We need a six-axis robot arm for customers who load machine tools and pallets with parts too heavy for a person. They want 60 kg at the flange, with the load's centre up to 150 mm ahead of the flange and 180 mm beside it. Another 35 kg of valves or feeders rides on the arm. Reach is 2,023 mm to the wrist centre, and it must work all round its base with no dead sector. The three main axes should do at least 90°/s and the three wrist axes 220°/s. The wrist should bend 100° either way, and the arm should return to a point within 0.1 mm.

It stands on the customer's floor plate, a one-metre steel square, goes in by crane, and must stay under 750 kg. Tools fit ISO 9409-1-100-6-M8. It plugs into our own cabinet: 400 V servo outputs, 24 V for brakes, RS-422 for data. Bring two lines of 6 bar air up to the arm. Halls reach 40 °C, and coolant splashes the wrist. For ISO 10218-1, if the control fails at top speed with full load, the base turn, both main arm axes and the wrist bend must be caught mechanically. The wrist wears first, so fitters must be able to change it without stripping the arm.

Plan on 1,200 a year. This is a mid-priced machine: cost counts, but a stopped line costs the customer more. We have our own machining, sheet metal, paint and assembly, and steady suppliers for iron and light-alloy castings, forgings, mouldings, gears, heat treatment, drives and electronics.

The designer's answer:

**Holding 60 kg at full stretch**

The worst static case is the arm level and straight. With the load offset both ways, its centre lies √(320² + 180²) = 367 mm from the wrist centre, since my flange sits 170 mm ahead of that centre. I place the shoulder (A2) 350 mm out from the turning axis (A1), make the link arm 850 mm and the forearm 820 mm. The wrist line lies 70 mm off the elbow (A3), so the reach is 350 + 850 + √(820² + 70²) = 2,023 mm.

About A2, with link masses that I estimate, the moments are 60 kg × 2.04 m, wrist 37 × 1.55, arm 84 × 0.85, link arm 93 × 0.40 and extra load 35 × 1.08. That makes about 3,200 N m. A two-stage cycloidal reducer rated at 3,724 N m holds it, so I need no counterbalancer. A 27 N m motor through 185:1, less a fifth for losses, gives 4,000 N m, so the reducer sets the 3,700 N m rating. The 500 N m to spare equals only 60 kg more at the elbow. The load-bearing castings beyond A2 are therefore A356-T6, while the base and column, which A2 does not lift, are ductile iron.

A3 needs about 1,030 N m and has 1,400 (12 N m × 141, less losses). A1 lifts nothing. It takes the same motor and reducer size as A2 at 138:1, which gives 3,000 N m.

The link arm is single-sided. A fork round the elbow would carry the load evenly, but it would need a second bearing and block the side where the elbow motor sits. The price is twist: some 216 kg hangs 230 mm beside the link's middle, or about 490 N m, and 590 with the load's own offset to that side. A closed box carries that easily, at about 1 MPa of shear. At its slim waist, about 206 x 128 with 14 mm walls, A2's whole peak of 9,300 N m bends it to about 21 MPa, taken as a plain box, against some 60 MPa that sand-cast A356-T6 endures in fatigue. The core hole there lies near the neutral line.

**Three drives through one forearm**

Three wrist motors of 5.8 kg could sit in the wrist. Moving them there from behind the elbow shifts 17.4 kg by about 1.13 m and costs 190 N m at both A2 and A3. It would also send motor cables through a joint that turns ±350°. I keep them behind the elbow and run three concentric shafts forward, so the wrist has no wiring.

The elbow's own pinion shaft must cross these shafts, which is why the wrist line lies 70 mm below A3: its 25 mm neck passes 34 mm clear of the 46 mm outer tube. In return, the folded wrist comes nearer the column, so A3 runs from -128° to +150°.

The outer tube drives A4 through a hollow 69:1 reducer. The middle tube and the inner rod go on by mitre gears and belts on the fork's cheeks to A5 (73:1) and A6 (57:1). A4 and A5 must hold 589 N × 0.367 m = 216 N m and are rated at 230. A6 needs 106 of its 140. At A5's peak of 660 N m its belt carries 660 / 73 / 0.8 = 11.3 N m, or 395 N on 36 teeth. The belt is good for 420, so it has little to spare, and an endurance run has to prove it.

The rear belts run between shafts that have their own bearings in the arm, and jaw couplings rated at 21 N m join these to the motors. No motor shaft bears belt pull, and a motor comes off without disturbing a belt. The 15 mm inner rod is 726 mm long and needs no bush: clamped at the motor, it should whirl at about 5,000 rpm, and it turns at 3,059.

A2 comes nearest to its motor's speed limit: 102°/s asks 102 / 6 × 185 = 3,145 rpm of a motor allowed 3,300.

**More than a full turn, with cables and a stop**

Two fixed lugs of 20° each would leave A1 only 320°. I let a loose ring with a horn trail between two lugs on the base, driven by one on the column. It swings ±50°, which gives ±185° and one degree of overrun. The horn carries two polyurethane blocks.

The cables cannot go up the middle, because the A1 motor stands on the axis. They lie in a 60 mm conduit that loops round the base's pillar at 258 mm radius, inside a drum of 310 mm inner radius. From there the bundle climbs the outside of the link arm in clamps. Power and signal cables enter through separate boxes and earthed glands, and a converter board turns the six resolver signals into RS-422.

A2, A3 and A5 have round polyurethane buffers, which take some 8 J/cm³ at half height. By my estimates they must absorb 1,150, 390 and 106 J, against 1,750, 500 and 124.

**Castings, sheet and bar**

At 1,200 a year the large hollow bodies suit sand casting with cores: tooling is modest, and one casting replaces a weldment with many joints. They carry draft, 3 to 4 mm of stock on most machined faces, and holes for the core prints, most of which later serve as seats or take caps. Open shapes such as boxes, belt housing and covers repay a gravity die. Lids, brackets and the drum are laser-cut sheet. Shafts are turned; where needles or seals run directly on them, they are hardened and ground. Motors, reducers, gears, pulleys and bearings are bought.

**A wrist that pulls off**

All three shafts end in splines at the wrist. Unclip the tool hose, undo sixteen M8 screws at the neck, draw the wrist forward 150 mm, and it is free; motors and rear belts stay put. Even A3's whole peak of 4,000 N m loads the worst screw by 4 × 4,000 / (16 × 0.168) = 6.0 kN, against some 17 kN of preload in class 8.8. A stop on A3's buffer pulls harder, and that load is still to be worked out. The screws lie in blind flutes, so they need an angle-head key.

The wrist's two gear chambers are shut, because every side can face down. Half filled with fluid grease, they reach an estimated 0.26 bar at 75 °C, hence shaft seals with pressure lips.

Assembly runs upward: reducer and trailing stop on the base, column, link arm, arm. The wrist is built on a bench and goes on after the rear drives. The harness, lids and drum follow, then oil and zeroing with a gauge at each axis.

**Against the brief**

One change named below is not yet in the model: its hose holder is not yet cranked forward.

- Payload with 35 kg on the arm: met at A2, A3 and A6. A4 and A5 keep 14 N m before the hand's own weight, so continuous holding is to be tested.
- Reach: met, 2,023 mm. Turn: met, 370°.
- Speed: met; A2 does 102°/s, A1 95°/s, to which it is limited for its stop, and the slowest wrist axis 245°/s.
- Wrist bend: 119° bare. With the hose holder pointing at the forearm it is 95° on that side, so missed by 5° there. Before release the holder must be cranked forward until it and the hose clear the forearm at 100°; how far has to be worked out, and it may take room beside the tool.
- Repeatability: to be tested.
- Mass: met by estimate, 665 kg without the dress pack, whose cables and hoses are to be weighed against the 85 kg left. Floor plate: met; the foot is 740 mm across, and its toe reaches 410 mm behind the axis. The boxes above the plate reach 590 mm back, so they overhang a centred plate by 90 mm.
- Crane: met by estimate, with the arm folded and a spreader: 270 kg on the worst of three eye bolts good for 500.
- Tool flange (six M8 on a 100 mm circle, 63 mm centring bore), cabinet supply (400 V motors, 24 V brakes) and data (RS-422), and two air lines to unions on the arm: met.
- Mechanical catch: met on paper for all four axes; for A1 a crash test has to confirm it. At the 143°/s that its motor could give at 3,300 rpm, A1 would carry about ½ × 730 kg m² × 2.50² = 2.3 kJ at full stretch without its rotor, while the working parts of its blocks, less their screw holes, take about 1.4 kJ at half height. A limit in its amplifier, which must still hold when the control fails, therefore keeps A1 to 95°/s, and that load to ½ × 730 × 1.66² = 1.0 kJ. The rotor then turns at 95 / 6 × 138 = 2,185 rpm, or 229 rad/s. Even if its estimated 4.8 kg all lay at the 53 mm rim of its brake disc, it would add only ½ × 4.8 × 0.053² × 229² = 0.35 kJ, so the blocks face about 1.4 kJ at most, which they can just take. That amplifier stands in the cabinet, outside this design, so the limit has to be set there, and tested with the control failed, before the arm runs at speed. The price is slower turns.
- Heat and splashes: to be tested.
- Wrist change: met, with the special key; the time is to be tested.
- Cost: not costed.

One more point stays open: with A3 folded onto its buffer, the wrist clears the column by an estimated 7 mm at the worst angle of A4. I want that measured on the first arm; if it falls short, A3's buffers must stop it sooner.

design.py (build123d, millimetres) builds the pieces and their assembly, and ends with product, the parts list, where each made piece names the folder of its shop programs. Its other words: bodies: what moves as one, the first standing still; joins: how the copies of a body hold; joints: a tree, each at 0 in the pose drawn; stops: copies that meet at the end of a range; couples: gears, screws, belts and cables; followers: pushed along until they touch; cables: drawn only; order: each copy with the way it comes from, and how far; show: about six seconds of the product at work; stands: false if it is held, hung or bolted down; mounted: what a wall, door or bench holds; pushed: stays until it is moved on; carries: the load of its use; yearly: how many are made in a year; spec: the ratings, loads, sizes and flows of such a product; drives: what moves each axis; tools: tool points with their payload; harnesses: wires and cables with their ends, holds and runs, cut to length. Part 1 of 5:

FILE: design.py
"""Six-axis industrial robot, 60 kg payload, 2023 mm reach, with its dress pack."""
import functools
import math
from bisect import bisect
from itertools import accumulate
from types import SimpleNamespace as Sizes

from build123d import *


# ---------------------------------------------------------------- axes and pose
A2_OUT, A2_HIGH = 350, 815  # A2 from A1 and from the floor face
LINK = 850  # A2 to A3
A4_DROP = 70  # the A4 line lies below A3
FOREARM = 820  # A3 to the wrist centre
HAND = 170  # wrist centre to the flange face
POSE = {"A1": 20, "A2": -127, "A3": 133, "A4": 0, "A5": 0, "A6": 0}
# With the A4 line below A3, the 278 degrees of A3 lie so that its buffer keeps the fork off the column at any angle of A4
LIMITS = {"A1": (-185, 185), "A2": (-135, 35), "A3": (-128, 150), "A4": (-350, 350), "A5": (-119, 119), "A6": (-350, 350)}
MASTERING = {"A2": -90, "A3": 90}  # where their gauges meet the notches; the other axes are zeroed at 0
OVERRUN = 1  # degrees from a limit to its buffer

AT_BASE = Rot(0, 0, POSE["A1"])  # the sockets lie toward its -x
AT_LINK = Pos(A2_OUT, 0, A2_HIGH) * Rot(0, POSE["A2"], 0) * Rot(90, 0, 0)  # x toward A3, y to the rear, z outward
AT_ARM = AT_LINK * Pos(LINK, 0, 0) * Rot(0, 0, -POSE["A3"]) * Pos(0, -A4_DROP, 0)  # x along A4, y up, z toward the link arm
AT_WRIST = AT_ARM * Pos(FOREARM, 0, 0)

# ---------------------------------------------------------------- threads, keys, foundry
PITCH = {3: 0.5, 4: 0.7, 5: 0.8, 6: 1, 8: 1.25, 10: 1.5, 12: 1.75, 16: 2}
CLEAR = {3: 3.4, 4: 4.5, 5: 5.5, 6: 6.6, 8: 9, 10: 11, 12: 13.5, 16: 17.5, 20: 22}
CAP_HEAD = {3: (5.5, 2.5), 4: (7, 3), 5: (8.5, 4), 6: (10, 5), 8: (13, 6), 10: (16, 8), 12: (18, 10), 16: (24, 14)}  # ISO 4762: head, socket
BUTTON_HEAD = {4: (7.6, 2.2, 2.5), 5: (9.5, 2.75, 3), 6: (10.5, 3.3, 4)}  # ISO 7380: head, its height, socket
WASHERS = {8: (8.4, 15, 1.6), 12: (13, 24, 2.5), 16: (17, 30, 3)}  # ISO 7092 for M8, else ISO 7089: under the screws that join light-alloy links
KEY = Sizes(wide=5, high=5, long=16, sunk=3, proud=2.3)  # DIN 6885 A for shafts of 15, with its depth in shaft and hub
SPLINES = {"A4": Sizes(module=1, teeth=43, long=30, relief=12), "A5": Sizes(module=0.5, teeth=46, long=22, relief=6),
           "A6": Sizes(module=0.5, teeth=21, long=16, relief=6)}  # the wrist's three plugs, greased
SPLINE_ANGLE, SPLINE_PLAY = 25, 0.03  # the steepest hob, in place of the 30 degrees of DIN 5480
CIRCLIPS = {15: Sizes(groove=14.3, slot=1.1, thick=1, back=2.2, lug=3.6), 45: Sizes(groove=42.5, slot=1.85, thick=1.75, back=4.7, lug=6.7),  # DIN 471
            28: Sizes(groove=29.4, slot=1.3, thick=1.2, back=-2.9, lug=-4.8), 47: Sizes(groove=49.5, slot=1.85, thick=1.75, back=-4.4, lug=-6.4),  # DIN 472
            37: Sizes(groove=38.2, slot=1.6, thick=1.5, back=-2.3, lug=0)}  # a plain snap ring
DOWEL, CASE_DOWEL = Sizes(d=8, long=20, proud=8), Sizes(d=6, long=16, proud=6)  # ISO 8734
STOCK, END_STOCK, DRAFT, LEAD_IN = 3, 4, 1.5, 0.5  # light-alloy castings are machined in temper T6
PRESS_FIT, RING_FIT, SLIP_FIT, NEEDLE_PLAY = 0.03, 0.015, 0.08, 0.04  # pins and cups, gears and ball bearings' outer rings, pilots and spigots, needles
DOWEL_FIT, ALLOY_FIT, CARTRIDGE_FIT = 0.012, 0.045, 0.025  # m6; outer rings in light alloy, which stay tight to 75 deg C, and have C4 play for it
THIN_FIT, SEAL_FIT = 0.01, 0.2  # outer rings between the wrist's shafts: both fits take about 16 microns, of 25 or more of C4 play; a seal's rubber case
HUB_PLAY, HUB_SCREW, HUB_LOCK = 0.03, 6, 25  # pinions slide on by hand; their set screws, from the motor's face
END_FLOAT = 1.5  # where a shaft plunges in a coupling or socket
LOCK_SCREW, GEAR_LOCK, FLAT_DEEP = 4, 35, 0.6  # the set screw of each gear and pulley, its distance from a gear's apex, and its flat on a tube
PLUG_D, PLUG_PITCH, PLUG_LONG = 16, 1.5, 8  # DIN 906 oil plugs
# Zeroing: a probe on the cartridge presses its sprung pin down, and finds the bottom of a notch on the next link
GAUGE_D, GAUGE_DEEP, GAUGE_GAP = 10, 8, 1.5
GAUGE_REACH = {"A1": 80, "A2": 10, "A3": 80, "A4": 10, "A5": 35, "A6": 10}  # from the machined seat, on which its hexagon is screwed home, to the tip of its pin
NOTCH_PIN = Sizes(d=6, long=8, notch=1.5)
GAUGE_BRACKET = Sizes(thick=8, half=12, tail=5, reach=33, nose=8, screws=((0, -6.5), (0, 6.5)))
# Buffers are solid polyurethane of 95 Shore A, which takes some 8 J a cm3 at half its height; they are renewed after a crash
A1_BUFFER = Sizes(wide=50, high=86, thick=55, plate=6, screws=((-22, 0), (22, 0)))
# The round ones have a plate of 3. Each takes its axis at top speed with the rated loads, the rotor, and gravity over the stroke.
A2_BUFFER = Sizes(d=70, thick=60)  # 1150 J of its 1750, in 23 mm or 6 degrees
A3_BUFFER = Sizes(d=60, thick=25)  # 390 J of its 500, in 10 mm or 3.3 degrees
A5_BUFFER = Sizes(d=30, thick=25)  # 106 J of its 124, in 11 mm or 5.2 degrees
SHAFT_SEALS = {15: (15, 24, 5), 19: (19, 27, 6), 25: (25, 35, 7), 70: (70, 90, 7)}  # at each rotating exit of the wrist's two gear chambers, which are shut and reach 0.26 bar at 75 deg C
NEEDLES = {12: (12, 18, 12), 25: (25, 32, 12)}  # drawn cups
COUPLING = Sizes(d=40, start=7, hub=18, gap=16, core=24, slit=1.5, screw=5, arm=14.5, seat=4)  # size 19, 21 N m, with clamping hubs

# ---------------------------------------------------------------- motors: IEC 60072 flanges
MAIN_MOTOR = Sizes(name="Main motor", side=190, long=262, plate=16, pilot=180, circle=215, bolt=12, shaft=32, stub=58, key=10, angled=True,
                   kg=22, rating="AC servo motor 400 V, 4.9 kW at 3000 rpm, 3300 rpm at most, 27 N m and 14 A at standstill, with shaft seal, resolver, PTC thermal protector and 24 V brake")
ELBOW_MOTOR = Sizes(name="Elbow motor", side=155, long=235, plate=14, pilot=130, circle=165, bolt=10, shaft=32, stub=58, key=10, angled=True,
                    kg=13, rating="AC servo motor 400 V, 2.7 kW at 3000 rpm, 3600 rpm at most, 12 N m and 7 A at standstill, with resolver, PTC thermal protector and 24 V brake")
WRIST_MOTOR = Sizes(name="Wrist motor", side=100, long=200, plate=10, pilot=95, circle=115, bolt=8, shaft=19, stub=40, key=0, angled=False,
                    kg=5.8, rating="AC servo motor 400 V, 1.1 kW at 3000 rpm, 4000 rpm at most, 4.2 N m and 3 A at standstill, with plain shaft, resolver, PTC thermal protector and 24 V brake")
PILOT_HIGH = {180: 4, 130: 3.5, 95: 3}
MOTOR_RING = Sizes(cord=2, seat=186, deep=1.5)  # the O-ring round the pilot of a main motor, squeezed 25%
MOTOR_SEAL = (35, 52, 7)  # it keeps the gear oil out of a main motor and its brake

# ---------------------------------------------------------------- cycloidal reducers: z = 0 is the back of the case's flange, the output lies at z = out
MAIN_REDUCER = Sizes(name="Main reducer", flange=295, plate=30, spigot=245, back=45, front=70, out=80, carrier=210, pins=46, cranks=60, centre=36,
                     case_bolt=12, case_circle=272, case_count=16, bolt=16, circle=150, angles=range(15, 360, 30), deep=26,
                     kg=44, rating="two-stage cycloidal reducer, size 380, 3724 N m, 139 or 185 to 1")
ELBOW_REDUCER = Sizes(name="Elbow reducer", flange=238, plate=22, spigot=196, back=36, front=54, out=62, carrier=168, pins=40, cranks=48, centre=28,
                      case_bolt=10, case_circle=220, case_count=12, bolt=12, circle=130, angles=range(15, 360, 30), deep=20,
                      kg=21, rating="two-stage cycloidal reducer, size 160, 1600 N m, 141 to 1")
A4_REDUCER = Sizes(name="A4 reducer", flange=172, plate=14, spigot=140, back=30, front=32, out=38, carrier=120, pins=70, cranks=0, centre=40,
                   case_bolt=6, case_circle=157, case_count=12, bolt=8, circle=88, angles=[22.5 + 45 * k for k in range(8)], deep=72,
                   dowels=(88, 2, 0), oil_ways=(57, 4), oil_way=5, kg=7, rating="hollow cycloidal reducer, sealed on both sides, with through-bolt carrier and splined input, size 170, 420 N m, 69 to 1")
A5_REDUCER = Sizes(name="A5 reducer", flange=140, plate=12, spigot=116, back=20, front=28, out=32, carrier=98, pins=74, cranks=0, centre=22,
                   case_bolt=5, case_circle=128, case_count=12, bolt=8, circle=52, angles=range(18, 360, 36), deep=15,
                   dowels=(80, 4), oil_ways=(32, 2), oil_way=5, kg=4.2, rating="cycloidal reducer with sealed input, size 140, 268 N m, 73 to 1")
A6_REDUCER = Sizes(name="A6 reducer", flange=130, plate=12, spigot=104, back=24, front=26, out=32, carrier=90, pins=58, cranks=0, centre=20,
                   case_bolt=5, case_circle=118, case_count=8, bolt=6, circle=78, angles=range(0, 360, 60), deep=11,
                   kg=3.6, rating="cycloidal reducer, size 120, 140 N m, 57 to 1")
SEALED_REDUCERS, INPUT_SEAL, LIP_GRIP = (A4_REDUCER, A5_REDUCER), 6, 1.5  # their backs face dry rooms; the dowels of each bear the peak torque without friction
A4_TAIL_Z = A4_REDUCER.out - A4_REDUCER.deep  # the back of its carrier: the fork's screws go in here, through the posts
A4_HUB = Sizes(d=56, end=-90, seal=-58, needles=-50, way=29)  # of its eccentric shaft
A4_BEARING_SUNK, A4_FACE_RING = 4, 67  # in the face of its carrier: the A5 quill's bearing, and an O-ring of 2
FIRST_STAGE = {"A1": 3, "A2": 4, "A3": 3.5}  # planet teeth to pinion teeth
PLANET_GAP, PLANET_WIDE, SLEEVE_D, ECCENTRIC_PLAY = 4, 14, 45, 0.06
FACE_RING, GROOVE_DEEP = 70, 2.4  # the O-ring inside the bolts of a main carrier; the cords of 3 are squeezed 20%

# ---------------------------------------------------------------- base
FOOT_R, FOOT_HIGH, WEB_HIGH, FLOOR_CIRCLE = 370, 40, 16, 690
DRUM_R, DRUM_SHEET, DRUM_LOW, DRUM_HIGH = 315, 5, 42, 490  # the A1 loop slides on its inside
DRUM_SCREW_Z, DRUM_SCREW_ANGLES, DRUM_SEAM = 54, (12, 56, 100, 144), 0.2
STRAP_Z, STRAP_HIGH, STRAP_THICK, STRAP_HALF, STRAP_HOLE = 385, 30, 8, 6, 3  # the last two in degrees
PILLAR_R, DECK_Z = 200, 400
POST_BACK, POST_FRONT, POST_HALF, POST_HIGH, POST_WALL = -400, -280, 130, 360, 14
JUNCTION_BOX = Sizes(wide=260, high=190, deep=105, corner=22, wall=5, floor=7, z=255, window=82, gland=63, bundle=35, lid=((-115, 0, 115), (-80, 80)), feet=((-85, 85), (-55, 55)))
RESOLVER_BOX = Sizes(wide=340, high=136, deep=165, corner=22, wall=5, floor=7, z=86, window=56, gland=40, bundle=17, lid=((-155, 0, 155), (-53, 53)), feet=((-85, 85), (-28, 28)))
BOX_EARTHS = ((-62, -30), (62, -30))  # earth screws through the junction box into the base
LID_SHEET = 3
BOARD_WIDE, BOARD_HIGH, BOARD_THICK, BOARD_SHIFT, BOARD_HOLES, STANDOFF_HIGH = 210, 88, 1.6, 35, ((-100, 0, 100), (-39, 39)), 10
MOTOR_SOCKET_AT, MOTOR_SOCKET_CUT, MOTOR_SOCKET_HOLES = (0, 25), (112, 36), ((-65, 65), (-16, 16))  # heavy-duty bulkhead housing, size 24 B
DATA_SOCKET_AT, AIR_INLETS, EARTH_AT = (110, 0), ((-30, -40), (0, -40)), (70, -40)
# The trailing stop of A1 is a horn with two buffers, on a ring round the reducer. It is captive between the deck and the column,
# whose lug meets the upper half of one buffer and drives the lower half of the other against a lug of the base
STOP_R, STOP_SPLIT_Z, STOP_LUG_Z = 176, 444, 448
STOP_RING = Sizes(bore=MAIN_REDUCER.spigot + 1, d=292, mid=55, thick=22, horn=90)
STOP_TRACK = Sizes(inner=146, outer=204, top=DECK_Z + STOP_RING.horn + 1)  # the horn runs between two machined faces
STOP_LUG_ANGLE, STOP_LUG_HALF, STOP_HALF = -60, 10, 34  # degrees: the column's lug, half of any lug, half of the horn with its buffers
STOP_SWING = LIMITS["A1"][1] + OVERRUN - 180 + STOP_LUG_HALF + STOP_HALF
STOP_POSTS = [STOP_LUG_ANGLE, *[STOP_LUG_ANGLE + 180 + s * (STOP_SWING + STOP_HALF + STOP_LUG_HALF) for s in (-1, 1)]]  # the first carries the notch
A1_GAUGE_Z = 526
DRAIN_ANGLE, DRAIN_Z = 300, 333

# ---------------------------------------------------------------- column
A1_OUT_Z = DECK_Z + MAIN_REDUCER.out
DISC_R, A1_SEAT_Z, A1_MOTOR_Z = 320, 518, 545
A2_CASE_Y, A2_MOTOR_Y = -45, 91
COLUMN_ROWS = [(-118, 154.5, -165, 268), (-60, 157, -190, 290), (0, 159, -200, 298), (60, 157, -190, 290), (118, 153, -160, 268), (144, 147, -130, 250), (155, 139, -105, 236)]  # y, barrel radius, rear and front of the foot
A2_STOP_R, ANVIL_Z, A2_GAUGE, A2_DRAIN_R = 220, 117, Sizes(r=156.5, angle=-11, z=102), 106
# Folded, the robot hangs from a spreader by three eye bolts DIN 580 M16, with 270 kg of their 500 at most; they are taken out before it runs
LIFT_SPOTS, LIFT_BOSS, LIFT_THREAD = [polar(280, 287 - 120 * k) for k in range(3)], 48, 16
COLUMN_EARTHS = ((-122, 35), (-122, 70))

# ---------------------------------------------------------------- link arm
LINK_FOOT_Z, LINK_HEAD_Z, LINK_MID, LINK_WALL = -A2_CASE_Y + MAIN_REDUCER.out, 160, 230, 14
LINK_ROWS = [(-162, -152, 228, 121, 296, (3.6, 6)), (2, -152, 228, 121, 296, (3.6, 6)), (100, -124, 214, 121, 292, (3.6, 6)), (220, -94, 174, 124, 285, (3.6, 5)), (400, -88, 128, 140, 280, (3.6, 4)),
             (560, -98, 108, 152, 280, (3.6, 4)), (700, -126, 118, 156, 283, (4, 5)), (845, -150, 150, 156, 286, (5, 6)), (1000, -150, 150, 156, 286, (5, 6))]
RIDGE_ROWS = [(-84, 110, 214, 215, 322, 4), (-24, 110, 214, 215, 322, 4), (100, 82, 204, 215, 322, 3.2), (240, 36, 158, 215, 318, 2.8), (400, 16, 119, 215, 310, 2.6),
              (560, 10, 98, 215, 302, 2.6), (680, 16, 100, 215, 296, 2.6), (790, 40, 112, 215, 262, 2.6)]
FOOT_DISH_Z, HEAD_DISH_Z, BOSS_AT, BOSS_Z = 158, 188, (-28, 162), 324
CORE_HOLES, CAP_D = ((350, 22, 130), (540, 6, 146)), 60
LINK_CLAMPS, LINK_CLAMP_Y, LINK_PAD_Z = (172, 660), -32, 294
LUG_FACES, LUG_Z, LUG_REACH, LUG_ROOT_Z, LUG_FILLET, LINK_GATE_Y = (-70, 0), 77, 39, 122, 10, 38  # the lug that meets the buffers of A2
LINK_EARTH = (228, -50)

# ---------------------------------------------------------------- arm
ARM_BACK, ARM_FRONT, ARM_WALL, ARM_REAR_WALL = -230, 345, 9, 26
ARM_ROWS = [(ARM_BACK - END_STOCK, -172, 174, -84, 84, 6), (-150, -162, 194, -88, 88, 5), (-60, -136, 198, -90, 90, 4), (30, -112, 180, -90, 90, 3.6), (130, -102, 126, -91, 91, 3),
            (230, -97, 102, -94, 94, 2.4), (315, -96, 96, -96, 96, 2), (ARM_FRONT + END_STOCK, -96, 96, -96, 96, 2)]
A3_CASE_Z, A3_MOTOR_Z, A3_WALL_Z = LINK_HEAD_Z - ELBOW_REDUCER.out, -95, 38
A3_STOP_R, A3_STOP_ANGLE, A3_STOP_Z, A3_STOP_HALF, A3_STOP_REACH, A3_RIB_Z = 170, 13, 121, 27, 31, 97
A3_GAUGE = Sizes(r=199.5, angle=A3_STOP_ANGLE, z=141)
A3_STOPS = (LIMITS["A3"][0] - OVERRUN, LIMITS["A3"][1] + OVERRUN / 2)  # folded, with the buffer at full stroke, the wrist is 70 off the column, and 7 at the worst angle of A4
ARM_PAD_Y, ARM_PAD_HOLES = 128, ((230, 295), (-22, 22))
BELT_CASE = Sizes(wide=168, high=346, deep=100, corner=40, wall=8, floor=18, lid=((-65, 65), (-135, -45, 45, 135)))
BELT_CASE_DOWELS = ((76, 45), (-76, -45))
WRIST_MOTOR_X, MOTOR_PITCH = ARM_BACK - BELT_CASE.deep, 110

# ---------------------------------------------------------------- wrist
A4_CASE_X = 540
A4_OUT_X = A4_CASE_X + A4_REDUCER.out
NECK_SPIGOT, NECK_BORE, NECK_CIRCLE, NECK_COUNT, NECK_FLANGE = 120, 106, 168, 16, 18
FLUTE = Sizes(wide=19, long=50, run_out=14)  # the wrist unbolts from the arm by the screws in these, and pulls off its three splines as one unit
NECK_GROOVE = (148, NECK_FLANGE, NECK_FLANGE + 6)  # its turned flank is the seat of those screws
FORK_SKIRT, FORK_END = 16, 81
FORK_ROWS = [(A4_OUT_X - FORK_SKIRT - END_STOCK, -77, 77, -79, 79, 2), (575, -77, 77, -82, 82, 2), (597, -78, 78, -110, 110, 3), (640, -80, 80, -126, 126, 4.5),
             *[(x, -FORK_END, FORK_END, -130, 130, 6) for x in (720, 815, FOREARM + FORK_END)]]
FORK_HALF, FORK_GAP, FORK_WALL = 98, 71, 29  # outer and inner faces of the cheeks, rear wall
FORK_EYES = {-1: Sizes(z=55, r=72), 1: Sizes(z=63, r=75)}  # they stand in toward the swing body
FORK_WAY, FORK_NOSE_R = 62, 38  # the root is closed: it goes on over the driving gears by this bore, and its nose lies round the A6 cross shaft
SWING_NOSE_R, A5_STOP_R = 65, 117
WEDGE = SWING_NOSE_R + A5_BUFFER.thick  # from A5 to the buffers' seats on the slopes of the root
A5_CROSS_X, A6_CROSS_X = 635, 695
A5_OUT_Z, A6_CASE_X = -46, 120
CARTRIDGE = Sizes(d=60, nose=43, seat=88, end=93, flange=82, circle=72, play=0.03, journal=0)
IDLER_CARTRIDGE = Sizes(**vars(CARTRIDGE) | dict(d=71, flange=89, circle=80, journal=70.011))  # k5, for the swing body, whose screws a straight driver reaches through this seat
CARTRIDGE_RING = Sizes(cord=2.5, deep=2, wide=3.2, z=79)  # the O-ring on its spigot, squeezed 20%
MITRE = Sizes(module=2, teeth=25, face=10, back=42, shim=1, backlash=0.04)  # the shim behind each gear is chosen to set its mesh
# Belts are 5 mm GT, 15 wide, good for 420 N; the peak torque of A5 pulls 395 N on 36 teeth.
BELT_PITCH, BELT_WIDE, BELT_LAND, BELT_BACK, PULLEY_WIDE, PULLEY_GAP = 5, 15, 0.57, 1.17, 18, 2
REAR_BELT = Sizes(teeth=40, span=MOTOR_PITCH, long=430)
A5_BELT, A6_BELT = Sizes(teeth=36, span=FOREARM - A5_CROSS_X, long=560), Sizes(teeth=36, span=FOREARM - A6_CROSS_X, long=440)
ROLLER = Sizes(d=32, hub=22, throw=3, seat=12)  # without it a belt has 10 to spare; its eccentric, drawn at mid throw, takes up 4
PULLEY_Z, PULLEY_STEP = FORK_HALF + PULLEY_GAP, PULLEY_WIDE + PULLEY_GAP
A4_PULLEY_X, A5_PULLEY_X = ARM_BACK - PULLEY_STEP, ARM_BACK - 2 * PULLEY_STEP
REAR_ROWS, INPUT_SUNK = {"A4": -1, "A5": 1}, 9  # the side of each motor, and how deep its cartridge lies in the arm
RETAINER = Sizes(bore=62, d=92, circle=80, thick=3, sunk=6)  # it clamps the outer ring of the A4 tube's bearing
A4_GAUGE, A6_GAUGE, A5_GAUGE_R = Sizes(x=A4_CASE_X - 6, r=86.5), Sizes(x=A6_CASE_X - 10, r=66), 68  # the seats of the two brackets
COVER_HIGH, COVER_WALL = 28, 4
A5_COVER = Sizes(span=FOREARM - A5_CROSS_X, big=74, small=45, screws=[(x, s * y) for x, y in ((-138, 44), (-62, 56)) for s in (-1, 1)])
A6_COVER = Sizes(span=FOREARM - A6_CROSS_X, big=58, small=54, screws=[(-171, 0), (50, 0), *[(x, s * y) for x, y in ((-95, 47), (-30, 49)) for s in (-1, 1)]])
FLANGE_D, FLANGE_CIRCLE, FLANGE_BORE, FLANGE_HOLE, FLANGE_THICK, FLANGE_SKIRT = 125, 100, 63, 25, 32, 9  # ISO 9409-1-100-6-M8
FLANGE_SEAT = HAND - A6_CASE_X - A6_REDUCER.out

# ---------------------------------------------------------------- dress pack
ARM_CONDUIT, BASE_CONDUIT, CLAMP_HIGH = Sizes(bore=36, d=48), Sizes(bore=45, d=60), 45
LOOP_R, LOOP_BASE_ANGLE, LOOP_COLUMN_ANGLE, LOOP_LOW_Z, LOOP_HIGH_Z = 258, 120, 100, 30, 499  # the A1 loop inside the drum
ELBOW_CLAMP = (262, 0)
HOLDER_THICK, HOLDER_REACH = 15, 158
GUIDE_AT, GUIDE_TILT = (-75, 320), -12


# ---------------------------------------------------------------- lofted bodies
def section(x, y0, y1, z0, z1, n, mid, slope, side):
    """The outline across X at x: y0 to y1 wide at height mid, z0 to z1 high. n: 2 an ellipse, 3 full, 6 nearly square; (above, below) if they differ. Both halves lean in from mid by slope, the draft."""
    y, half, edges = (y0 + y1) / 2, (y1 - y0) / 2, []
    for high, power in zip((z1 - mid, z0 - mid), n if isinstance(n, tuple) else (n, n)):
        if abs(high) < 1e-6:
            edges.append(Edge.make_line((x, y1, mid), (x, y0, mid)))
            continue
        lean = min(slope * abs(high), 0.6 * half)
        turns = [k * math.pi / 400 for k in range(401)]
        rise = [abs(math.sin(t)) ** (2 / power) if 0 < k < 400 else 0 for k, t in enumerate(turns)]
        fine = [Vector(x, y + (half - lean * r) * math.copysign(abs(math.cos(t)) ** (2 / power), math.cos(t)), mid + high * r) for t, r in zip(turns, rise)]
        run = [0, *accumulate((b - a).length for a, b in zip(fine, fine[1:]))]
        spots = [(bisect(run, s := run[-1] * k / 12) - 1, s) for k in range(1, 12)]
        points = [fine[0], *(fine[i] + (fine[i + 1] - fine[i]) * ((s - run[i]) / (run[i + 1] - run[i])) for i, s in spots), fine[-1]]
        ways = [Vector(0, -lean, way * high).normalized() * (run[-1] / 12) for way in (1, -1)]
        edges.append(Edge.make_spline(points, ways, parameters=list(range(13)), scale=False))
    return Wire([edges[side < 0], Edge.make_line((x, y0, mid), (x, y1, mid))] if side else edges)


def rounded(s, depth, how):
    """Rows that close the end s over depth: a "dome", a barrel about "y" or "z" (which narrows at its tip, for draft), or "flat" with an edge of that radius."""
    x, y0, y1, z0, z1, n, mid = s
    y, out = (y0 + y1) / 2, []
    for f in (0.12, 0.2, 0.3, 0.4, 0.5, 0.6, 0.7, 0.8, 0.87, 0.93, 0.97, 0.99, 1):
        fy, fz = {"dome": (f, f), "y": (1, f), "z": (f, 1 - (1 - f) ** 4 * 1.3), "flat": (1, 1)}[how]
        edge = abs(depth) * (1 - f) * (how == "flat")
        out.append((x + depth * (1 - math.sqrt(1 - f * f)), y + (y0 - y) * fy + edge, y + (y1 - y) * fy - edge, mid + (z0 - mid) * fz + edge, mid + (z1 - mid) * fz - edge, n, mid))
    return out


def even(rows):
    """Rows at even steps, on curves that pass through the given ones and never overshoot them: a loft through uneven sections bulges."""
    flat = [(*r[:5], *(r[5] if isinstance(r[5], tuple) else (r[5], r[5])), r[6]) for r in rows]
    steps = [math.hypot(b[0] - a[0], max(abs(v - u) for u, v in zip(a[1:5], b[1:5]))) for a, b in zip(flat, flat[1:])]
    rates = [[(v - u) / h for u, v in zip(a, b)] for a, b, h in zip(flat, flat[1:], steps)]
    slopes = [rates[0], *([2 * p * q / (p + q) if p * q > 0 else 0 for p, q in zip(a, b)] for a, b in zip(rates, rates[1:])), rates[-1]]
    out, count = [], min(max(round(sum(steps) / 15), 20), 40)
    for i in range(count):
        s, k = i * sum(steps) / (count - 1), 0
        while k < len(steps) - 1 and s > steps[k]:
            s, k = s - steps[k], k + 1
        t, h = s / steps[k], steps[k]
        r = [(1 + 2 * t) * (1 - t) ** 2 * a + t * (1 - t) ** 2 * h * p + t * t * (3 - 2 * t) * b + t * t * (t - 1) * h * q for a, b, p, q in zip(flat[k], flat[k + 1], slopes[k], slopes[k + 1])]
        out.append((*r[:5], (r[5], r[6]), r[7]))
    return out


def laid(rows, wall, start, end, past):
    rows = [(*r[:5], r[5] if len(r) > 5 else 2.5, r[6] if len(r) > 6 else (r[3] + r[4]) / 2) for r in rows]
    if wall:
        slope = lambda k, i: (rows[min(k + 1, len(rows) - 1)][i] - rows[max(k - 1, 0)][i]) / (rows[min(k + 1, len(rows) - 1)][0] - rows[max(k - 1, 0)][0])
        rows = [(r[0], *(r[i] + wall * math.hypot(1, slope(k, i)) * (1 if i % 2 else -1) for i in range(1, 5)), *r[5:]) for k, r in enumerate(rows)]
    for way, how in ((1, start), (-1, end)):
        first, rest = (rows[0], rows[1:]) if way > 0 else (rows[-1], rows[-2::-1])
        first = (first[0] + way * (wall if how else -past * bool(wall)), *first[1:])
        rows = ((rounded(first, way * max(how[0] - wall, 1), how[1]) if how else [first]) + rest)[::way]
    return even(rows)


def body(rows, wall=0.0, start=None, end=None, side=0, past=1.0, draft=1.5, at=Plane.XY):
    """A smooth solid along X through rows (x, y0, y1, z0, z1, n, mid); n and mid may be left off; mid = z0 (a flat bottom) is for solid bodies with square or dome ends only.
    start, end: (depth, "dome", "y", "z" or "flat") closes that end inside the first or last x, round or with an edge radius, and the next row lies further in than depth; None cuts it square and leaves it open.
    With wall: the room inside, which runs past an open end. side: 1 or -1 gives only what lies above or below mid; a room then reaches 1 past it, so that a half shell is the one less the other. at: where X, Y and Z lie."""
    rows = [(*r[:6], r[6] - side * bool(wall)) for r in laid(rows, wall, start, end, past)]
    near = [(rows[max(k - 1, 0)], rows[min(k + 1, len(rows) - 1)]) for k in range(len(rows))]
    steep = [min(math.hypot(1, max(abs(b[1] - a[1]), abs(b[2] - a[2])) / (b[0] - a[0])), 4) for a, b in near]
    return Solid.make_loft([at * section(*r, math.tan(math.radians(draft)) * s, side) for r, s in zip(rows, steep)])


# ---------------------------------------------------------------- sketches and features
def polar(r, angle):
    return r * math.cos(math.radians(angle)), r * math.sin(math.radians(angle))


def ring(circle, count, first=None):
    """Evenly spaced spots on a bolt circle; they straddle the x axis unless the first angle is given."""
    return [polar(circle / 2, (180 / count if first is None else first) + 360 * k / count) for k in range(count)]


def grid(xs, ys, about=(0, 0)):
    return [(about[0] + x, about[1] + y) for x in xs for y in ys]


def outline(corners):
    """A face through corners (x, y), or (x, y, radius) where they are rounded."""
    points, turns = [Vector(c[0], c[1]) for c in corners], []
    for k, corner in enumerate(corners):
        here = points[k]
        if len(corner) == 2:
            turns.append([here])
            continue
        back, on = (points[k - 1] - here).normalized(), (points[(k + 1) % len(points)] - here).normalized()
        half = math.acos(back.dot(on)) / 2
        reach = corner[2] / math.tan(half)
        turns.append([here + back * reach, here + (back + on).normalized() * corner[2] * (1 / math.sin(half) - 1), here + on * reach])
    edges = []
    for turn, following in zip(turns, turns[1:] + turns[:1]):
        edges += [Edge.make_three_point_arc(*turn)] if len(turn) > 1 else []
        edges += [Edge.make_line(turn[-1], following[0])] if (turn[-1] - following[0]).length > 1e-6 else []
    face = Face(Wire(edges))
    return face if face.normal_at().Z > 0 else -face


def oblong(x0, x1, y0, y1, *radius):
    return [(x0, y0, *radius), (x1, y0, *radius), (x1, y1, *radius), (x0, y1, *radius)]


def sector(r0, r1, first, last):
    inner, outer = ([Vector(polar(r, a)) for a in (first, (first + last) / 2, last)] for r in (r0, r1))
    return Face(Wire([Edge.make_line(inner[0], outer[0]), Edge.make_three_point_arc(*outer), Edge.make_line(outer[2], inner[2]), Edge.make_three_point_arc(*inner[::-1])]))


def disc(d, at=(0, 0)):
    return Face(Wire.make_circle(d / 2, Plane((*at, 0))))


def side(way, at, x=0, y=0):
    """The plane that looks along "+X" to "-Z" and lies at that coordinate; x and y shift its origin along the other two axes, in their order."""
    k, sign = "XYZ".index(way[1]), int(way[0] + "1")
    origin, normal = [x, y], [0, 0]
    origin.insert(k, at)
    normal.insert(k, sign)
    return Plane(origin, x_dir=(0, 0, 1) if k == 0 else (1, 0, 0), z_dir=normal)


def radial(r, angle, z, about=Plane.XY):
    """The plane that looks outward at that radius, angle and height; its x lies along the axis."""
    return Plane(about.location * Plane((*polar(r, angle), z), x_dir=(0, 0, 1), z_dir=(*polar(1, angle), 0)).location)


def turned(profile, on=Plane.XY, mode=Mode.ADD):
    """Revolves a profile of (radius, z) about the plane's normal."""
    return revolve(on.location * Plane.XZ.location * outline(profile), Axis(on.origin, on.z_dir), mode=mode)


def tube(bore_d, d, z0, z1, on=Plane.XY, mode=Mode.ADD):
    return turned(oblong(bore_d / 2, d / 2, z0, z1), on, mode)


def prism(face, z0, z1, on=Plane.XY, taper=0, mode=Mode.ADD):
    """Extrudes a face from z0 to z1; with a taper it narrows toward z1."""
    return extrude(on.offset(z0).location * (face if z1 > z0 else -face), amount=abs(z1 - z0), taper=taper, mode=mode)


def lug(corners, half, on=Plane.XY):
    """A block across the parting, with draft both ways."""
    with BuildPart(mode=Mode.PRIVATE) as block:
        for reach in (half, -half):
            prism(outline(corners), 0, reach, on, DRAFT)
    add(block.part, clean=False)


def holes(spots, d, z0, z1, on=Plane.XY):
    extrude([on.offset(z0).location * disc(d, spot) for spot in spots], amount=z1 - z0, mode=Mode.SUBTRACT)


def keyed_bore(d, z0, z1, wide=KEY.wide, proud=KEY.proud, play=HUB_PLAY):
    holes([(0, 0)], d + play, z0, z1)
    prism(outline(oblong(0, d / 2 + proud, -wide / 2, wide / 2)), z0, z1, mode=Mode.SUBTRACT)


def spline_tip(spline):
    return spline.module * (spline.teeth + 2)


def spline_flanks(spline, socket=False):
    """Three points on each involute flank, in turn round the shaft or its socket."""
    m, angle = spline.module, math.radians(SPLINE_ANGLE)
    pitch, involute = m * spline.teeth / 2, lambda a: math.tan(a) - a
    half = lambda r: math.degrees((math.pi * m / 2 + SPLINE_PLAY * socket) / (2 * pitch) + involute(angle) - involute(math.acos(min(pitch * math.cos(angle) / r, 1))))
    radii = (pitch - m, pitch, pitch + 1.1 * m) if socket else (pitch - 1.25 * m, pitch, pitch + m)
    return [[polar(r, 360 * k / spline.teeth - s * half(r)) for r in radii[::s]] for k in range(spline.teeth) for s in (1, -1)]


def spline_outline(spline, socket=False):
    flanks = spline_flanks(spline, socket)
    lands = [(a[-1], (Vector(a[-1]) + Vector(b[0])).normalized() * math.hypot(*b[0]), b[0]) for a, b in zip(flanks, flanks[1:] + flanks[:1])]
    return Face(Wire([Edge.make_three_point_arc(*arc) for pair in zip(flanks, lands) for arc in pair]))


# ---------------------------------------------------------------- belts: two like pulleys at the origin and at x = span, and a roller on the back of the -y strand
def belt_legs(belt, drop):
    """The pitch line, clockwise from the top of the first pulley, as (length, curvature), with the roller that far below the pulleys' axes."""
    r, q, away = belt.teeth * BELT_PITCH / (2 * math.pi), ROLLER.d / 2 + BELT_BACK, math.hypot(belt.span / 2, drop)
    bend = math.asin((r + q) / away) - math.atan2(drop, belt.span / 2)
    wrap, strand = (r * (math.pi + bend), -1 / r), (math.sqrt(away ** 2 - (r + q) ** 2), 0)
    return [(belt.span, 0), wrap, strand, (2 * q * bend, 1 / q), strand, wrap]


def roller_drop(belt):
    return min((k / 10 for k in range(400)), key=lambda drop: abs(sum(long for long, _ in belt_legs(belt, drop)) - belt.long))


def roller_screw(belt):
    return belt.span / 2 + ROLLER.throw, -roller_drop(belt)


# ---------------------------------------------------------------- machining: each cut starts at a plane and goes in against its normal
def facing(on, wide, high=None, inside=0, above=STOCK, walled=0):
    """A flat, round (wide across, empty within inside) or oblong. walled: 1 or -1, the end of x at which it stops and keeps the cutter's corners."""
    return Sizes(kind="facing", on=on, spots=[(0, 0)], wide=wide, high=high, inside=inside, above=above, walled=walled)


def bore(on, d, depth, spots=((0, 0),), cored=0, above=0, fit=False):
    """A flat-bottomed bore, opened from a hole of the cored size; a fit is H7 and has a lead-in."""
    return Sizes(kind="bore", on=on, spots=spots, d=d, depth=depth, cored=cored, above=above, fit=fit)


def slot(on, start, end, d, depth, above=0):
    return Sizes(kind="slot", on=on, spots=[(0, 0)], start=start, end=end, d=d, depth=depth, above=above)


def track(on, first, last):
    """The flat on which the trailing stop's horn runs, between two angles; the cutter's corners fall beside it."""
    return Sizes(kind="track", on=on, spots=[(0, 0)], inside=2 * STOP_TRACK.inner - 22, d=2 * STOP_TRACK.outer + 22, first=first, last=last, depth=0, above=STOCK)


def drilled(on, d, depth, spots=((0, 0),), above=0, ream=False, jig=False):
    return Sizes(kind="hole", on=on, spots=spots, d=d, depth=depth, above=above, ream=ream, jig=jig, thread=0)


def tapped(on, thread, deep, spots=((0, 0),), above=0, pitch=None, depth=None, jig=False):
    pitch = pitch or PITCH[thread]
    return Sizes(kind="hole", on=on, spots=spots, d=round(thread - pitch + 0.01, 1), depth=depth or deep + 2.5 * pitch, above=above, ream=False, jig=jig, thread=thread, deep=deep, pitch=pitch)


def oil_port(on, depth, deep=PLUG_LONG + 5, above=2):
    return tapped(on, PLUG_D, deep, above=above, pitch=PLUG_PITCH, depth=depth, jig=True)


def gauge_port(on, axis):
    return Sizes(**vars(tapped(on, GAUGE_D, GAUGE_DEEP + 3, above=2, depth=GAUGE_REACH[axis] + 4, jig=True)), reach=GAUGE_REACH[axis])


def notch_seat(gauge_on, axis, depth=NOTCH_PIN.long + 2):
    """The hole for the notch pin that lies under a gauge."""
    return drilled(gauge_on.offset(-GAUGE_REACH[axis] - GAUGE_GAP), NOTCH_PIN.d, depth, above=1, ream=True, jig=True)


def bracket_cuts(on):
    """The flat for a gauge bracket, which points along the plane's x."""
    return {"bracket flat": slot(on, (-GAUGE_BRACKET.tail, 0), (15, 0), 2 * GAUGE_BRACKET.half + 2, 0, above=STOCK), "bracket screws": tapped(on, 4, 9.5, GAUGE_BRACKET.screws)}


def on_bracket(on):
    return Plane(on.location * Pos(GAUGE_BRACKET.reach, 0, GAUGE_BRACKET.thick))


def stop_face(on, y, way, r0, r1, depth):
    """A wall at y, from r0 to r1 along x, that is milled from the side that way."""
    return slot(on, (r0, y + way * 10), (r1, y + way * 10), 20, depth)


def gauge_seat(about, sizes, top):
    """The flat for a cartridge that points at the axis of that plane, milled from the height top."""
    return stop_face(Plane(about.location * Pos(0, 0, top) * Rot(0, 0, sizes.angle - 90)), sizes.r, 1, -36, 36, top - sizes.z + 10)


def keyway(r, z):
    reach = (KEY.long - KEY.wide) / 2
    return slot(side("+X", r, 0, z), (-reach, 0), (reach, 0), KEY.wide, KEY.sunk)


def screw_flat(r, z):
    return slot(side("+X", r, 0, z), (0, -6), (0, 6), LOCK_SCREW + 1, FLAT_DEEP)


def removed(cut):
    """What one cut takes away, about its own origin."""
    top = cut.above + 0.5
    with BuildPart() as room:
        if cut.kind == "facing":
            prism(outline(oblong(-cut.wide / 2, cut.wide / 2, -cut.high / 2, cut.high / 2, *[10] * abs(cut.walled))) if cut.high else disc(cut.wide), 0, top)
        elif cut.kind == "slot":
            with BuildSketch(Plane.XY.offset(-cut.depth)):
                SlotCenterPoint((Vector(cut.start) + Vector(cut.end)) / 2, cut.end, cut.d)
            extrude(amount=cut.depth + top)
        elif cut.kind == "track":
            prism(sector(cut.inside / 2, cut.d / 2, cut.first, cut.last), 0, top)
        elif cut.kind == "notch":
            prism(outline([(0, -cut.depth), (cut.depth + top, top), (-cut.depth - top, top)]), -cut.long / 2, cut.long / 2, Plane.YZ)
        elif cut.kind == "bore":
            r = cut.d / 2
            turned([(0, -cut.depth), (r, -cut.depth), *([(r, -LEAD_IN), (r + LEAD_IN + top, top)] if cut.fit else [(r, top)]), (0, top)])
        else:
            r, point = cut.d / 2, math.tan(math.radians(31 if cut.jig else 20))
            mouth = [(r, -cut.deep), (cut.thread / 2, -cut.deep), (cut.thread / 2, top)] if cut.thread else [(r, top)]
            turned([(0, -cut.depth - r * point), (r, -cut.depth), *mouth, (0, top)])
    return room.part.solid()


def machine(cuts):
    for cut in cuts.values():
        room = removed(cut)
        add([cut.on.location * Pos(*spot) * room for spot in cut.spots], mode=Mode.SUBTRACT, clean=False)


# ---------------------------------------------------------------- sheet metal: a flat along x, with bends (x of the middle, angle) across it
K_FACTOR = 0.38  # the inner radius is one thickness


def allowance(sheet, angle):
    return math.radians(abs(angle)) * sheet.thick * (1 + K_FACTOR)


def bend_axis(sheet, x, angle):
    return Pos(x - allowance(sheet, angle) / 2, 0, 2 * sheet.thick if angle > 0 else -sheet.thick)


def leg(sheet, count):
    """Where the flat lies after so many bends."""
    at = Location()
    for x, angle in sheet.bends[:count]:
        pivot = bend_axis(sheet, x, angle)
        at = at * pivot * Rot(0, -angle, 0) * pivot.inverse() * Pos(-allowance(sheet, angle), 0, 0)
    return at


def folded(sheet):
    flat = outline(sheet.corners).cut(*[disc(d, spot) for d, spots in sheet.holes for spot in spots], *[outline(w) for w in getattr(sheet, "windows", [])])
    edges = [-2000, *[x + s * allowance(sheet, angle) / 2 for x, angle in sheet.bends for s in (-1, 1)], 2000]
    strips = [(flat & outline(oblong(a, b, -2000, 2000))).faces()[0] for a, b in zip(edges, edges[1:])]
    for k, strip in enumerate(strips):
        at = leg(sheet, k // 2)
        if k % 2:
            x, angle = sheet.bends[k // 2]
            box = strip.bounding_box()
            edge = Plane.YZ.offset(box.min.X).location * outline(oblong(box.min.Y, box.max.Y, 0, sheet.thick))
            revolve(at * edge, Axis((0, 0, 0), (0, -angle, 0)).located(at * bend_axis(sheet, x, angle)), abs(angle))
        else:
            extrude(at * strip, amount=sheet.thick, dir=Plane(at).z_dir)


# ================================================================ base
DECK = side("+Z", DECK_Z)
A1_GAUGE = Plane(Rot(0, 0, STOP_LUG_ANGLE) * Pos(STOP_R, 0, A1_GAUGE_Z))
POST_FACE = side("-X", POST_BACK)
DUCT_LID_HOLES = grid((POST_BACK + 25, -318), (-POST_HALF + 9, POST_HALF - 9))


def on_post(box, spots):
    return [(box.z + y, x) for x, y in spots]


BASE_CUTS = {
    "floor face": facing(side("-Z", 0), 2 * FOOT_R + 6, inside=390),
    "toe": facing(side("-Z", 0, -370), 90, 344),
    "A1 oil drain": oil_port(radial(PILLAR_R + 1, DRAIN_ANGLE, DRAIN_Z), 94),
    "deck": bore(DECK, MAIN_REDUCER.flange + 4, 0, cored=228, above=STOCK),
    "reducer seat": bore(DECK, MAIN_REDUCER.spigot, MAIN_REDUCER.back + 1, cored=228, fit=True),
    "reducer bolts": tapped(DECK, MAIN_REDUCER.case_bolt, 23, ring(MAIN_REDUCER.case_circle, MAIN_REDUCER.case_count)),
    "stop track": track(DECK, STOP_POSTS[1] + STOP_LUG_HALF, STOP_POSTS[2] - STOP_LUG_HALF),
    "lug tops": bore(side("+Z", STOP_SPLIT_Z), 90, 0, [polar(STOP_R, a) for a in STOP_POSTS], above=STOCK),
    "A1 notch": notch_seat(A1_GAUGE, "A1"),
    "post top": facing(side("+Z", POST_HIGH, (POST_BACK + POST_FRONT) / 2), 170, 2 * POST_HALF + 20, walled=1),
    "duct lid screws": tapped(side("+Z", POST_HIGH), 5, 11, DUCT_LID_HOLES),
    "floor bolts": drilled(side("-Z", 0), CLEAR[20], FOOT_HIGH + 2, ring(FLOOR_CIRCLE, 6)),
    "floor pins": drilled(side("-Z", 0), 20, FOOT_HIGH + 4, ring(FLOOR_CIRCLE, 2, 70), ream=True),
    "loop clamp": tapped(side("+Z", LOOP_LOW_Z), 8, 15, [polar(LOOP_R, LOOP_BASE_ANGLE)], jig=True),
    "toe end": facing(side("-X", POST_BACK - 10, 0, 8), 30, 344, above=5.5),
    "post back": facing(side("-X", POST_BACK, 0, 202), 380, 390, above=12, walled=-1),
    **{f"{name} window": bore(POST_FACE, box.window, 24, on_post(box, [(0, 0)])) for name, box in (("upper", JUNCTION_BOX), ("lower", RESOLVER_BOX))},
    "box screws": tapped(POST_FACE, 6, 20, [spot for box in (JUNCTION_BOX, RESOLVER_BOX) for spot in on_post(box, grid(*box.feet))], depth=24),
    "earth screws": tapped(POST_FACE, 6, 20, on_post(JUNCTION_BOX, BOX_EARTHS), depth=24),
    **{f"drum screw {s * a}": tapped(radial(DRUM_R - DRUM_SHEET, s * a, DRUM_SCREW_Z), 6, 12, depth=20, jig=True) for a in DRUM_SCREW_ANGLES for s in (-1, 1)},
}


def stop_lug(angle):
    return sector(STOP_R - 24, PILLAR_R - 1, angle - STOP_LUG_HALF, angle + STOP_LUG_HALF)


@functools.cache
def base_skin():
    seat = DRUM_R - DRUM_SHEET
    with BuildPart() as skin:
        turned([(0, -STOCK), (FOOT_R + 1, -STOCK), (FOOT_R, FOOT_HIGH, 8), (seat, FOOT_HIGH, 2), (seat, 66, 3), (seat - 13, 66, 3), (seat - 15, WEB_HIGH, 8),
                (PILLAR_R + 8, WEB_HIGH, 12), (PILLAR_R, DECK_Z + STOCK), (0, DECK_Z + STOCK)])
        prism(outline([(POST_BACK - 12, -168, 20), (-290, -168), (-335, 0), (-290, 168), (POST_BACK - 12, 168, 20)]), -STOCK, FOOT_HIGH - 1, taper=DRAFT)
        back, half, wall = POST_BACK - 11, POST_HALF + 5, POST_WALL + 13
        channel = [(back, -half, 16), (POST_FRONT, -half, 9), (POST_FRONT, wall - half, 9), (back + wall, wall - half, 6)]
        prism(outline(channel + [(x, -y, r) for x, y, r in channel[::-1]]), 10, POST_HIGH + STOCK, taper=1.05)
        turned([(0, 10), (37, 10), (35, LOOP_LOW_Z, 3), (0, LOOP_LOW_Z)], side("+Z", 0, *polar(LOOP_R, LOOP_BASE_ANGLE)))
        for angle in STOP_POSTS:
            prism(stop_lug(angle), DECK_Z, STOP_SPLIT_Z + STOCK, taper=DRAFT)
    return skin.part


def base_cores():
    """The rooms, and the prints that hold them."""
    with BuildPart() as pillar:
        turned([(0, -STOCK), (PILLAR_R - 2, -STOCK), (PILLAR_R - 10, DECK_Z - 32, 12), (136, DECK_Z - 32, 8), (124, 310, 12), (0, 310)])
        prism(Rot(0, 0, DRAIN_ANGLE) * outline(oblong(100, PILLAR_R + 10, -16, 16)), DECK_Z - 30, DRAIN_Z - 15, taper=DRAFT, mode=Mode.SUBTRACT)  # rib for the oil drain
    with BuildPart() as foot:
        turned([(0, -50), (PILLAR_R - 6, -50), (PILLAR_R - 2, -STOCK), (0, -STOCK)])
    return [pillar.part], [foot.part]


def base_pockets():
    with BuildPart() as sump:
        turned([(0, 324), (113, 324, 5), (115, DECK_Z + 10), (0, DECK_Z + 10)])
    return [sump.part]


def cast(skin, cores=((), ()), pockets=()):
    """The raw casting: its skin, less rooms, prints and open pockets."""
    add(skin, clean=False)
    for hollow in (*cores[0], *cores[1], *pockets):
        add(hollow, mode=Mode.SUBTRACT, clean=False)


def make_base():
    with BuildPart() as base:
        cast(base_skin(), base_cores(), base_pockets())
        machine(BASE_CUTS)
    return base.part


HORN_ENDS = {s: Plane(Rot(0, 0, s * STOP_HALF) * Pos(STOP_R, -s * A1_BUFFER.thick, 0)) for s in (-1, 1)}  # z = 0 lies on the deck
STOP_CUTS = {
    "ring": bore(side("+Z", STOP_RING.mid + STOP_RING.thick / 2), STOP_RING.bore, STOP_RING.thick + 1, cored=STOP_RING.bore - 2 * STOCK),
    "top": bore(side("+Z", STOP_RING.horn, STOP_R), 160, 0, above=STOCK),
    "gate flat": slot(side("+Z", STOP_RING.horn, STOP_R + 30), (0, -24), (0, 24), 20, STOP_RING.horn - STOP_RING.mid + 2),
    "sole": bore(side("-Z", 0, STOP_R), 160, 0, above=STOCK),
    **{f"{half} buffer seat {s}": stop_face(on, 0, way, -A1_BUFFER.wide / 2, A1_BUFFER.wide / 2 + 5, STOP_RING.horn / 2 + 1)
       for s, end in HORN_ENDS.items() for half, on, way in (("upper", end.offset(STOP_RING.horn), s), ("lower", Plane(end.location * Rot(180, 0, 0)), -s))},
    **{f"buffer screws {s}": tapped(radial(0, s * 90, STOP_RING.horn / 2, end), 8, 16, A1_BUFFER.screws, jig=True) for s, end in HORN_ENDS.items()},
}


def stop_skin():
    inner, outer, mid, half = STOP_RING.bore / 2 - STOCK, STOP_RING.d / 2, STOP_RING.mid, STOP_RING.thick / 2
    corners = [tuple(HORN_ENDS[s].from_local_coords((x, s * END_STOCK)))[:2] + (3,) for s, x in ((-1, -27), (-1, 28), (1, 28), (1, -27))]
    with BuildPart() as skin:
        turned([(inner, mid), (inner + 0.3, mid - half), (outer - 0.3, mid - half, 2), (outer, mid), (outer - 0.3, mid + half, 2), (inner + 0.3, mid + half)], Plane.XY.rotated((0, 0, 180)))
        lug(oblong(outer - 14, STOP_R, -32, 32), half - 1, Plane.XY.offset(mid))
        for z in (-STOCK, STOP_RING.horn + STOCK):
            prism(outline(corners), mid, z, taper=1.05)
    return skin.part


def make_trailing_stop():
    with BuildPart() as stop:
        cast(stop_skin())
        machine(STOP_CUTS)
    return stop.part

# ---------------------------------------------------------------- tubs: the floor's outside lies at z = 0, the rim at z = deep
def tub_skin(box, boss):
    rim, x, y = box.deep + STOCK, box.wide / 2, box.high / 2
    with BuildSketch() as mouth:
        add(outline(oblong(box.wall - x, x - box.wall, box.wall - y, y - box.wall)))
        for u, v in grid(*box.lid):  # a boss for each screw runs into the nearest walls
            xs = (u - boss - 40 * (u + x < 25), u + boss + 40 * (x - u < 25))
            ys = (v - boss - 60 * (v + y < 45), v + boss + 60 * (y - v < 45))
            add(outline(oblong(*xs, *ys, boss - 1)), mode=Mode.SUBTRACT)
        walls = [v for v in mouth.vertices() if abs(abs(v.X) - x + box.wall) < 0.01 or abs(abs(v.Y) - y + box.wall) < 0.01]
        fillet(walls, 6)
    with BuildPart() as skin:
        prism(outline(oblong(-x, x, -y, y, box.corner)), rim, -STOCK, taper=DRAFT)
        prism(mouth.face(), rim, box.floor, taper=DRAFT, mode=Mode.SUBTRACT)
        fillet(skin.edges().filter_by_position(Axis.Z, box.floor - 0.1, box.floor + 0.1), 1.6)
    return skin.part


def tub_cuts(box):
    return {"floor face": facing(side("-Z", 0), box.wide + 4, box.high + 4), "rim": facing(side("+Z", box.deep), box.wide + 4, box.high + 4)}


def box_cuts(box):
    earths = [(x, -y) for x, y in BOX_EARTHS if box is JUNCTION_BOX]
    return {**tub_cuts(box), "gland hole": bore(side("-Z", 0), box.gland + 0.4, box.floor + 1), "feet": drilled(side("-Z", 0), CLEAR[6], box.floor + 1, grid(*box.feet) + earths),
            "lid screws": tapped(side("+Z", box.deep), 5, 11, grid(*box.lid))}


BOX_BOSS, BELT_CASE_BOSS = 7, 11


def make_junction_box():
    with BuildPart() as box:
        cast(tub_skin(JUNCTION_BOX, BOX_BOSS))
        machine(box_cuts(JUNCTION_BOX))
    return box.part


def make_resolver_box():
    with BuildPart() as box:
        cast(tub_skin(RESOLVER_BOX, BOX_BOSS))
        machine(box_cuts(RESOLVER_BOX))
    return box.part


WRIST_MOTOR_SPOTS = [(0, k * MOTOR_PITCH) for k in (-1, 0, 1)]
BELT_CASE_CUTS = {
    **tub_cuts(BELT_CASE),
    "motor seats": bore(side("-Z", 0), WRIST_MOTOR.pilot, BELT_CASE.floor + 1, WRIST_MOTOR_SPOTS, fit=True),
    "motor bolts": tapped(side("-Z", 0), WRIST_MOTOR.bolt, BELT_CASE.floor + 3, [(x, y + v) for _, v in WRIST_MOTOR_SPOTS for x, y in ring(WRIST_MOTOR.circle, 4)]),
    "case bolts": drilled(side("-Z", 0), CLEAR[8], BELT_CASE.deep + 0.5, grid(*BELT_CASE.lid)),
    "dowels": drilled(side("+Z", BELT_CASE.deep), CASE_DOWEL.d, CASE_DOWEL.proud + 2, BELT_CASE_DOWELS, ream=True),
}


def make_belt_housing():
    with BuildPart() as housing:
        cast(tub_skin(BELT_CASE, BELT_CASE_BOSS))
        machine(BELT_CASE_CUTS)
    return housing.part


# ================================================================ column
A2_AXIS = side("-Y", 0, A2_OUT, A2_HIGH)  # x forward, y up, z toward the link arm
A2_CASE, A2_MOTOR = A2_AXIS.offset(-A2_CASE_Y), side("+Y", A2_MOTOR_Y, A2_OUT, A2_HIGH)
A1_MOTOR, A1_OUT = side("+Z", A1_MOTOR_Z), side("-Z", A1_OUT_Z)
BRACKET_SCREWS = [(-126, -78), (-126, -22)]
# For each buffer of A2: the plane in whose x its seat lies, and the way in which it is pressed.
ANVILS = {name: (Plane(A2_AXIS.location * Rot(0, 0, way * OVERRUN - limit) * Pos(0, face + way * A2_BUFFER.thick)), way)
          for name, limit, face, way in zip(("front", "rear"), LIMITS["A2"][::-1], LUG_FACES, (-1, 1))}
A1_GAUGE_SPOT, GAUGE_BOSS = polar(STOP_R, STOP_LUG_ANGLE), 26
COLUMN_CUTS = {
    "hub face": facing(A1_OUT.offset(5), 256),
    "carrier seat": bore(A1_OUT.offset(5), MAIN_REDUCER.carrier, 5, fit=True),
    "pinion way": bore(A1_OUT, 54, A1_SEAT_Z - A1_OUT_Z + 4),
    "stop track": track(side("-Z", STOP_TRACK.top), STOP_LUG_HALF + 0.3 - STOP_LUG_ANGLE, 359.7 - STOP_LUG_HALF - STOP_LUG_ANGLE),
    "loop clamp seat": bore(side("-Z", LOOP_HIGH_Z), 72, 0, [polar(LOOP_R, -LOOP_COLUMN_ANGLE)], above=5),
    "loop clamp": tapped(side("-Z", LOOP_HIGH_Z), 8, 15, [polar(LOOP_R, -LOOP_COLUMN_ANGLE)], depth=22),
    "A1 motor face": facing(side("+Z", A1_MOTOR_Z, -50, -15), 300, 230, above=6, walled=1),
    "A1 motor seat": bore(A1_MOTOR, MAIN_MOTOR.pilot, A1_MOTOR_Z - A1_SEAT_Z, fit=True),
    "A1 O-ring seat": bore(A1_MOTOR, MOTOR_RING.seat, MOTOR_RING.deep, cored=MAIN_MOTOR.pilot),
    "A1 motor bolts": tapped(A1_MOTOR, MAIN_MOTOR.bolt, 22, ring(MAIN_MOTOR.circle, 4)),
    "carrier bolts": drilled(side("+Z", A1_SEAT_Z), CLEAR[MAIN_REDUCER.bolt], A1_SEAT_Z - A1_OUT_Z + 1, [polar(MAIN_REDUCER.circle / 2, a) for a in MAIN_REDUCER.angles]),
    "bracket screws": tapped(A1_MOTOR, 8, 16, BRACKET_SCREWS),
    "earth screws": tapped(A1_MOTOR, 6, 13, COLUMN_EARTHS),
    "A1 gauge seat": bore(A1_GAUGE, GAUGE_BOSS + 6, 0, above=STOCK),
    **{f"eye bolt seat {k + 1}": bore(side("+Z", A1_GAUGE_Z, *spot), LIFT_BOSS + 6, 0, above=STOCK) for k, spot in enumerate(LIFT_SPOTS)},
    "eye bolts": tapped(side("+Z", A1_GAUGE_Z), LIFT_THREAD, 34, LIFT_SPOTS, jig=True),
    "conduit slot": slot(side("+Z", 520), polar(LOOP_R + 4, LOOP_COLUMN_ANGLE + 20), polar(LOOP_R + 4, LOOP_COLUMN_ANGLE + 52), 72, 27, above=2),
    "flange seat": bore(A2_CASE, MAIN_REDUCER.flange - 5, 0, cored=228, above=STOCK),
    "shroud": bore(A2_CASE, MAIN_REDUCER.flange + 4, 0, cored=288, above=74),
    "reducer seat": bore(A2_CASE, MAIN_REDUCER.spigot, MAIN_REDUCER.back + 1, cored=228, fit=True),
    "reducer bolts": tapped(A2_CASE, MAIN_REDUCER.case_bolt, 23, ring(MAIN_REDUCER.case_circle, MAIN_REDUCER.case_count)),
    **{f"{name} buffer seat": stop_face(on.offset(ANVIL_Z + 1), 0, -way, A2_STOP_R - A2_BUFFER.d / 2, A2_STOP_R + LUG_REACH + 2, ANVIL_Z - LUG_Z + LUG_REACH) for name, (on, way) in ANVILS.items()},
    **{f"{name} buffer": tapped(Plane(on.location * Pos(A2_STOP_R, 0, LUG_Z) * Rot(90 * way, 0, 0)), 8, 13, jig=True) for name, (on, way) in ANVILS.items()},
    "A2 gauge seat": gauge_seat(A2_AXIS, A2_GAUGE, ANVIL_Z),
    "A2 motor face": bore(A2_MOTOR, 252, 0, cored=172, above=STOCK),
    "A2 motor seat": bore(A2_MOTOR, MAIN_MOTOR.pilot, 8, cored=172, fit=True),
    "A2 O-ring seat": bore(A2_MOTOR, MOTOR_RING.seat, MOTOR_RING.deep, cored=MAIN_MOTOR.pilot),
    "A2 motor bolts": tapped(A2_MOTOR, MAIN_MOTOR.bolt, 22, ring(MAIN_MOTOR.circle, 4)),
    "cable clip": tapped(side("+Y", COLUMN_ROWS[-1][0], 90, 640), 6, 12, jig=True),
    "A1 oil filler": oil_port(side("-Y", COLUMN_ROWS[0][0], 0, 533), 34),
    "A2 oil filler": oil_port(radial(158, 90, -14, A2_AXIS), 50),
    "A2 oil level": oil_port(radial(158, -8, -14, A2_AXIS), 50),
    "A2 oil drain": oil_port(side("+Y", A2_MOTOR_Y, A2_OUT, A2_HIGH - A2_DRAIN_R), 66),
    "A1 gauge": gauge_port(A1_GAUGE, "A1"),
    "A2 gauge": gauge_port(radial(A2_GAUGE.r, A2_GAUGE.angle, A2_GAUGE.z, A2_AXIS), "A2"),
}


def column_section(y, r, rear, front, low=505):
    """The side view at y: the barrel, a bellied nose under it, and a straight back down to the disc."""
    at = lambda angle: Vector(A2_OUT + polar(r, angle)[0], y, A2_HIGH + polar(r, angle)[1])
    heel, toe = Vector(rear, y, low), Vector(front, y, low)
    away = math.hypot(rear - A2_OUT, low - A2_HIGH)
    crest = math.degrees(math.atan2(low - A2_HIGH, rear - A2_OUT) - math.acos(r / away)) + 360
    return Wire([Edge.make_line(heel, at(crest)), Edge.make_three_point_arc(at(crest), at(50), at(-18)),
                 Edge.make_tangent_arc(at(-18), (polar(1, -108)[0], 0, polar(1, -108)[1]), toe), Edge.make_line(toe, heel)])


@functools.cache
def column_skin():
    with BuildPart() as skin:
        add(Solid.make_loft([column_section(*row) for row in COLUMN_ROWS]))
        turned([(0, A1_OUT_Z - 5 - STOCK), (120, A1_OUT_Z - 5 - STOCK), (124, 492, 8), (DISC_R, 499, 5), (DISC_R, 515, 5), (130, 523), (0, 523)])
        prism(stop_lug(STOP_LUG_ANGLE), STOP_LUG_Z, 505)  # it takes the trailing stop along
        turned([(STOP_TRACK.inner, 505), (STOP_TRACK.inner, STOP_TRACK.top - STOCK, 2), (STOP_TRACK.outer, STOP_TRACK.top - STOCK, 2), (STOP_TRACK.outer, 505)])
        for spot, d in ((A1_GAUGE_SPOT, GAUGE_BOSS), *[(spot, LIFT_BOSS) for spot in LIFT_SPOTS]):
            turned([(0, 510), (d / 2 + 3, 510), (d / 2, A1_GAUGE_Z + STOCK, 2), (0, A1_GAUGE_Z + STOCK)], side("+Z", 0, *spot))
        prism(Rot(0, 0, A2_GAUGE.angle) * outline(oblong(140, A2_GAUGE.r + 5, -14, 14, 4)), 0, ANVIL_Z - 2, A2_AXIS, 1.05)  # pad for the gauge
        tip, stock = A2_STOP_R + LUG_REACH, STOCK + 1
        for on, way in ANVILS.values():
            prism(outline([(125, -way * stock), (tip, -way * stock, 3), (tip, way * stock, 3), (tip - 46, way * 50, 20), (135, way * 84), (100, way * 84)]), 0, ANVIL_Z, on, 1.05)
    return skin.part
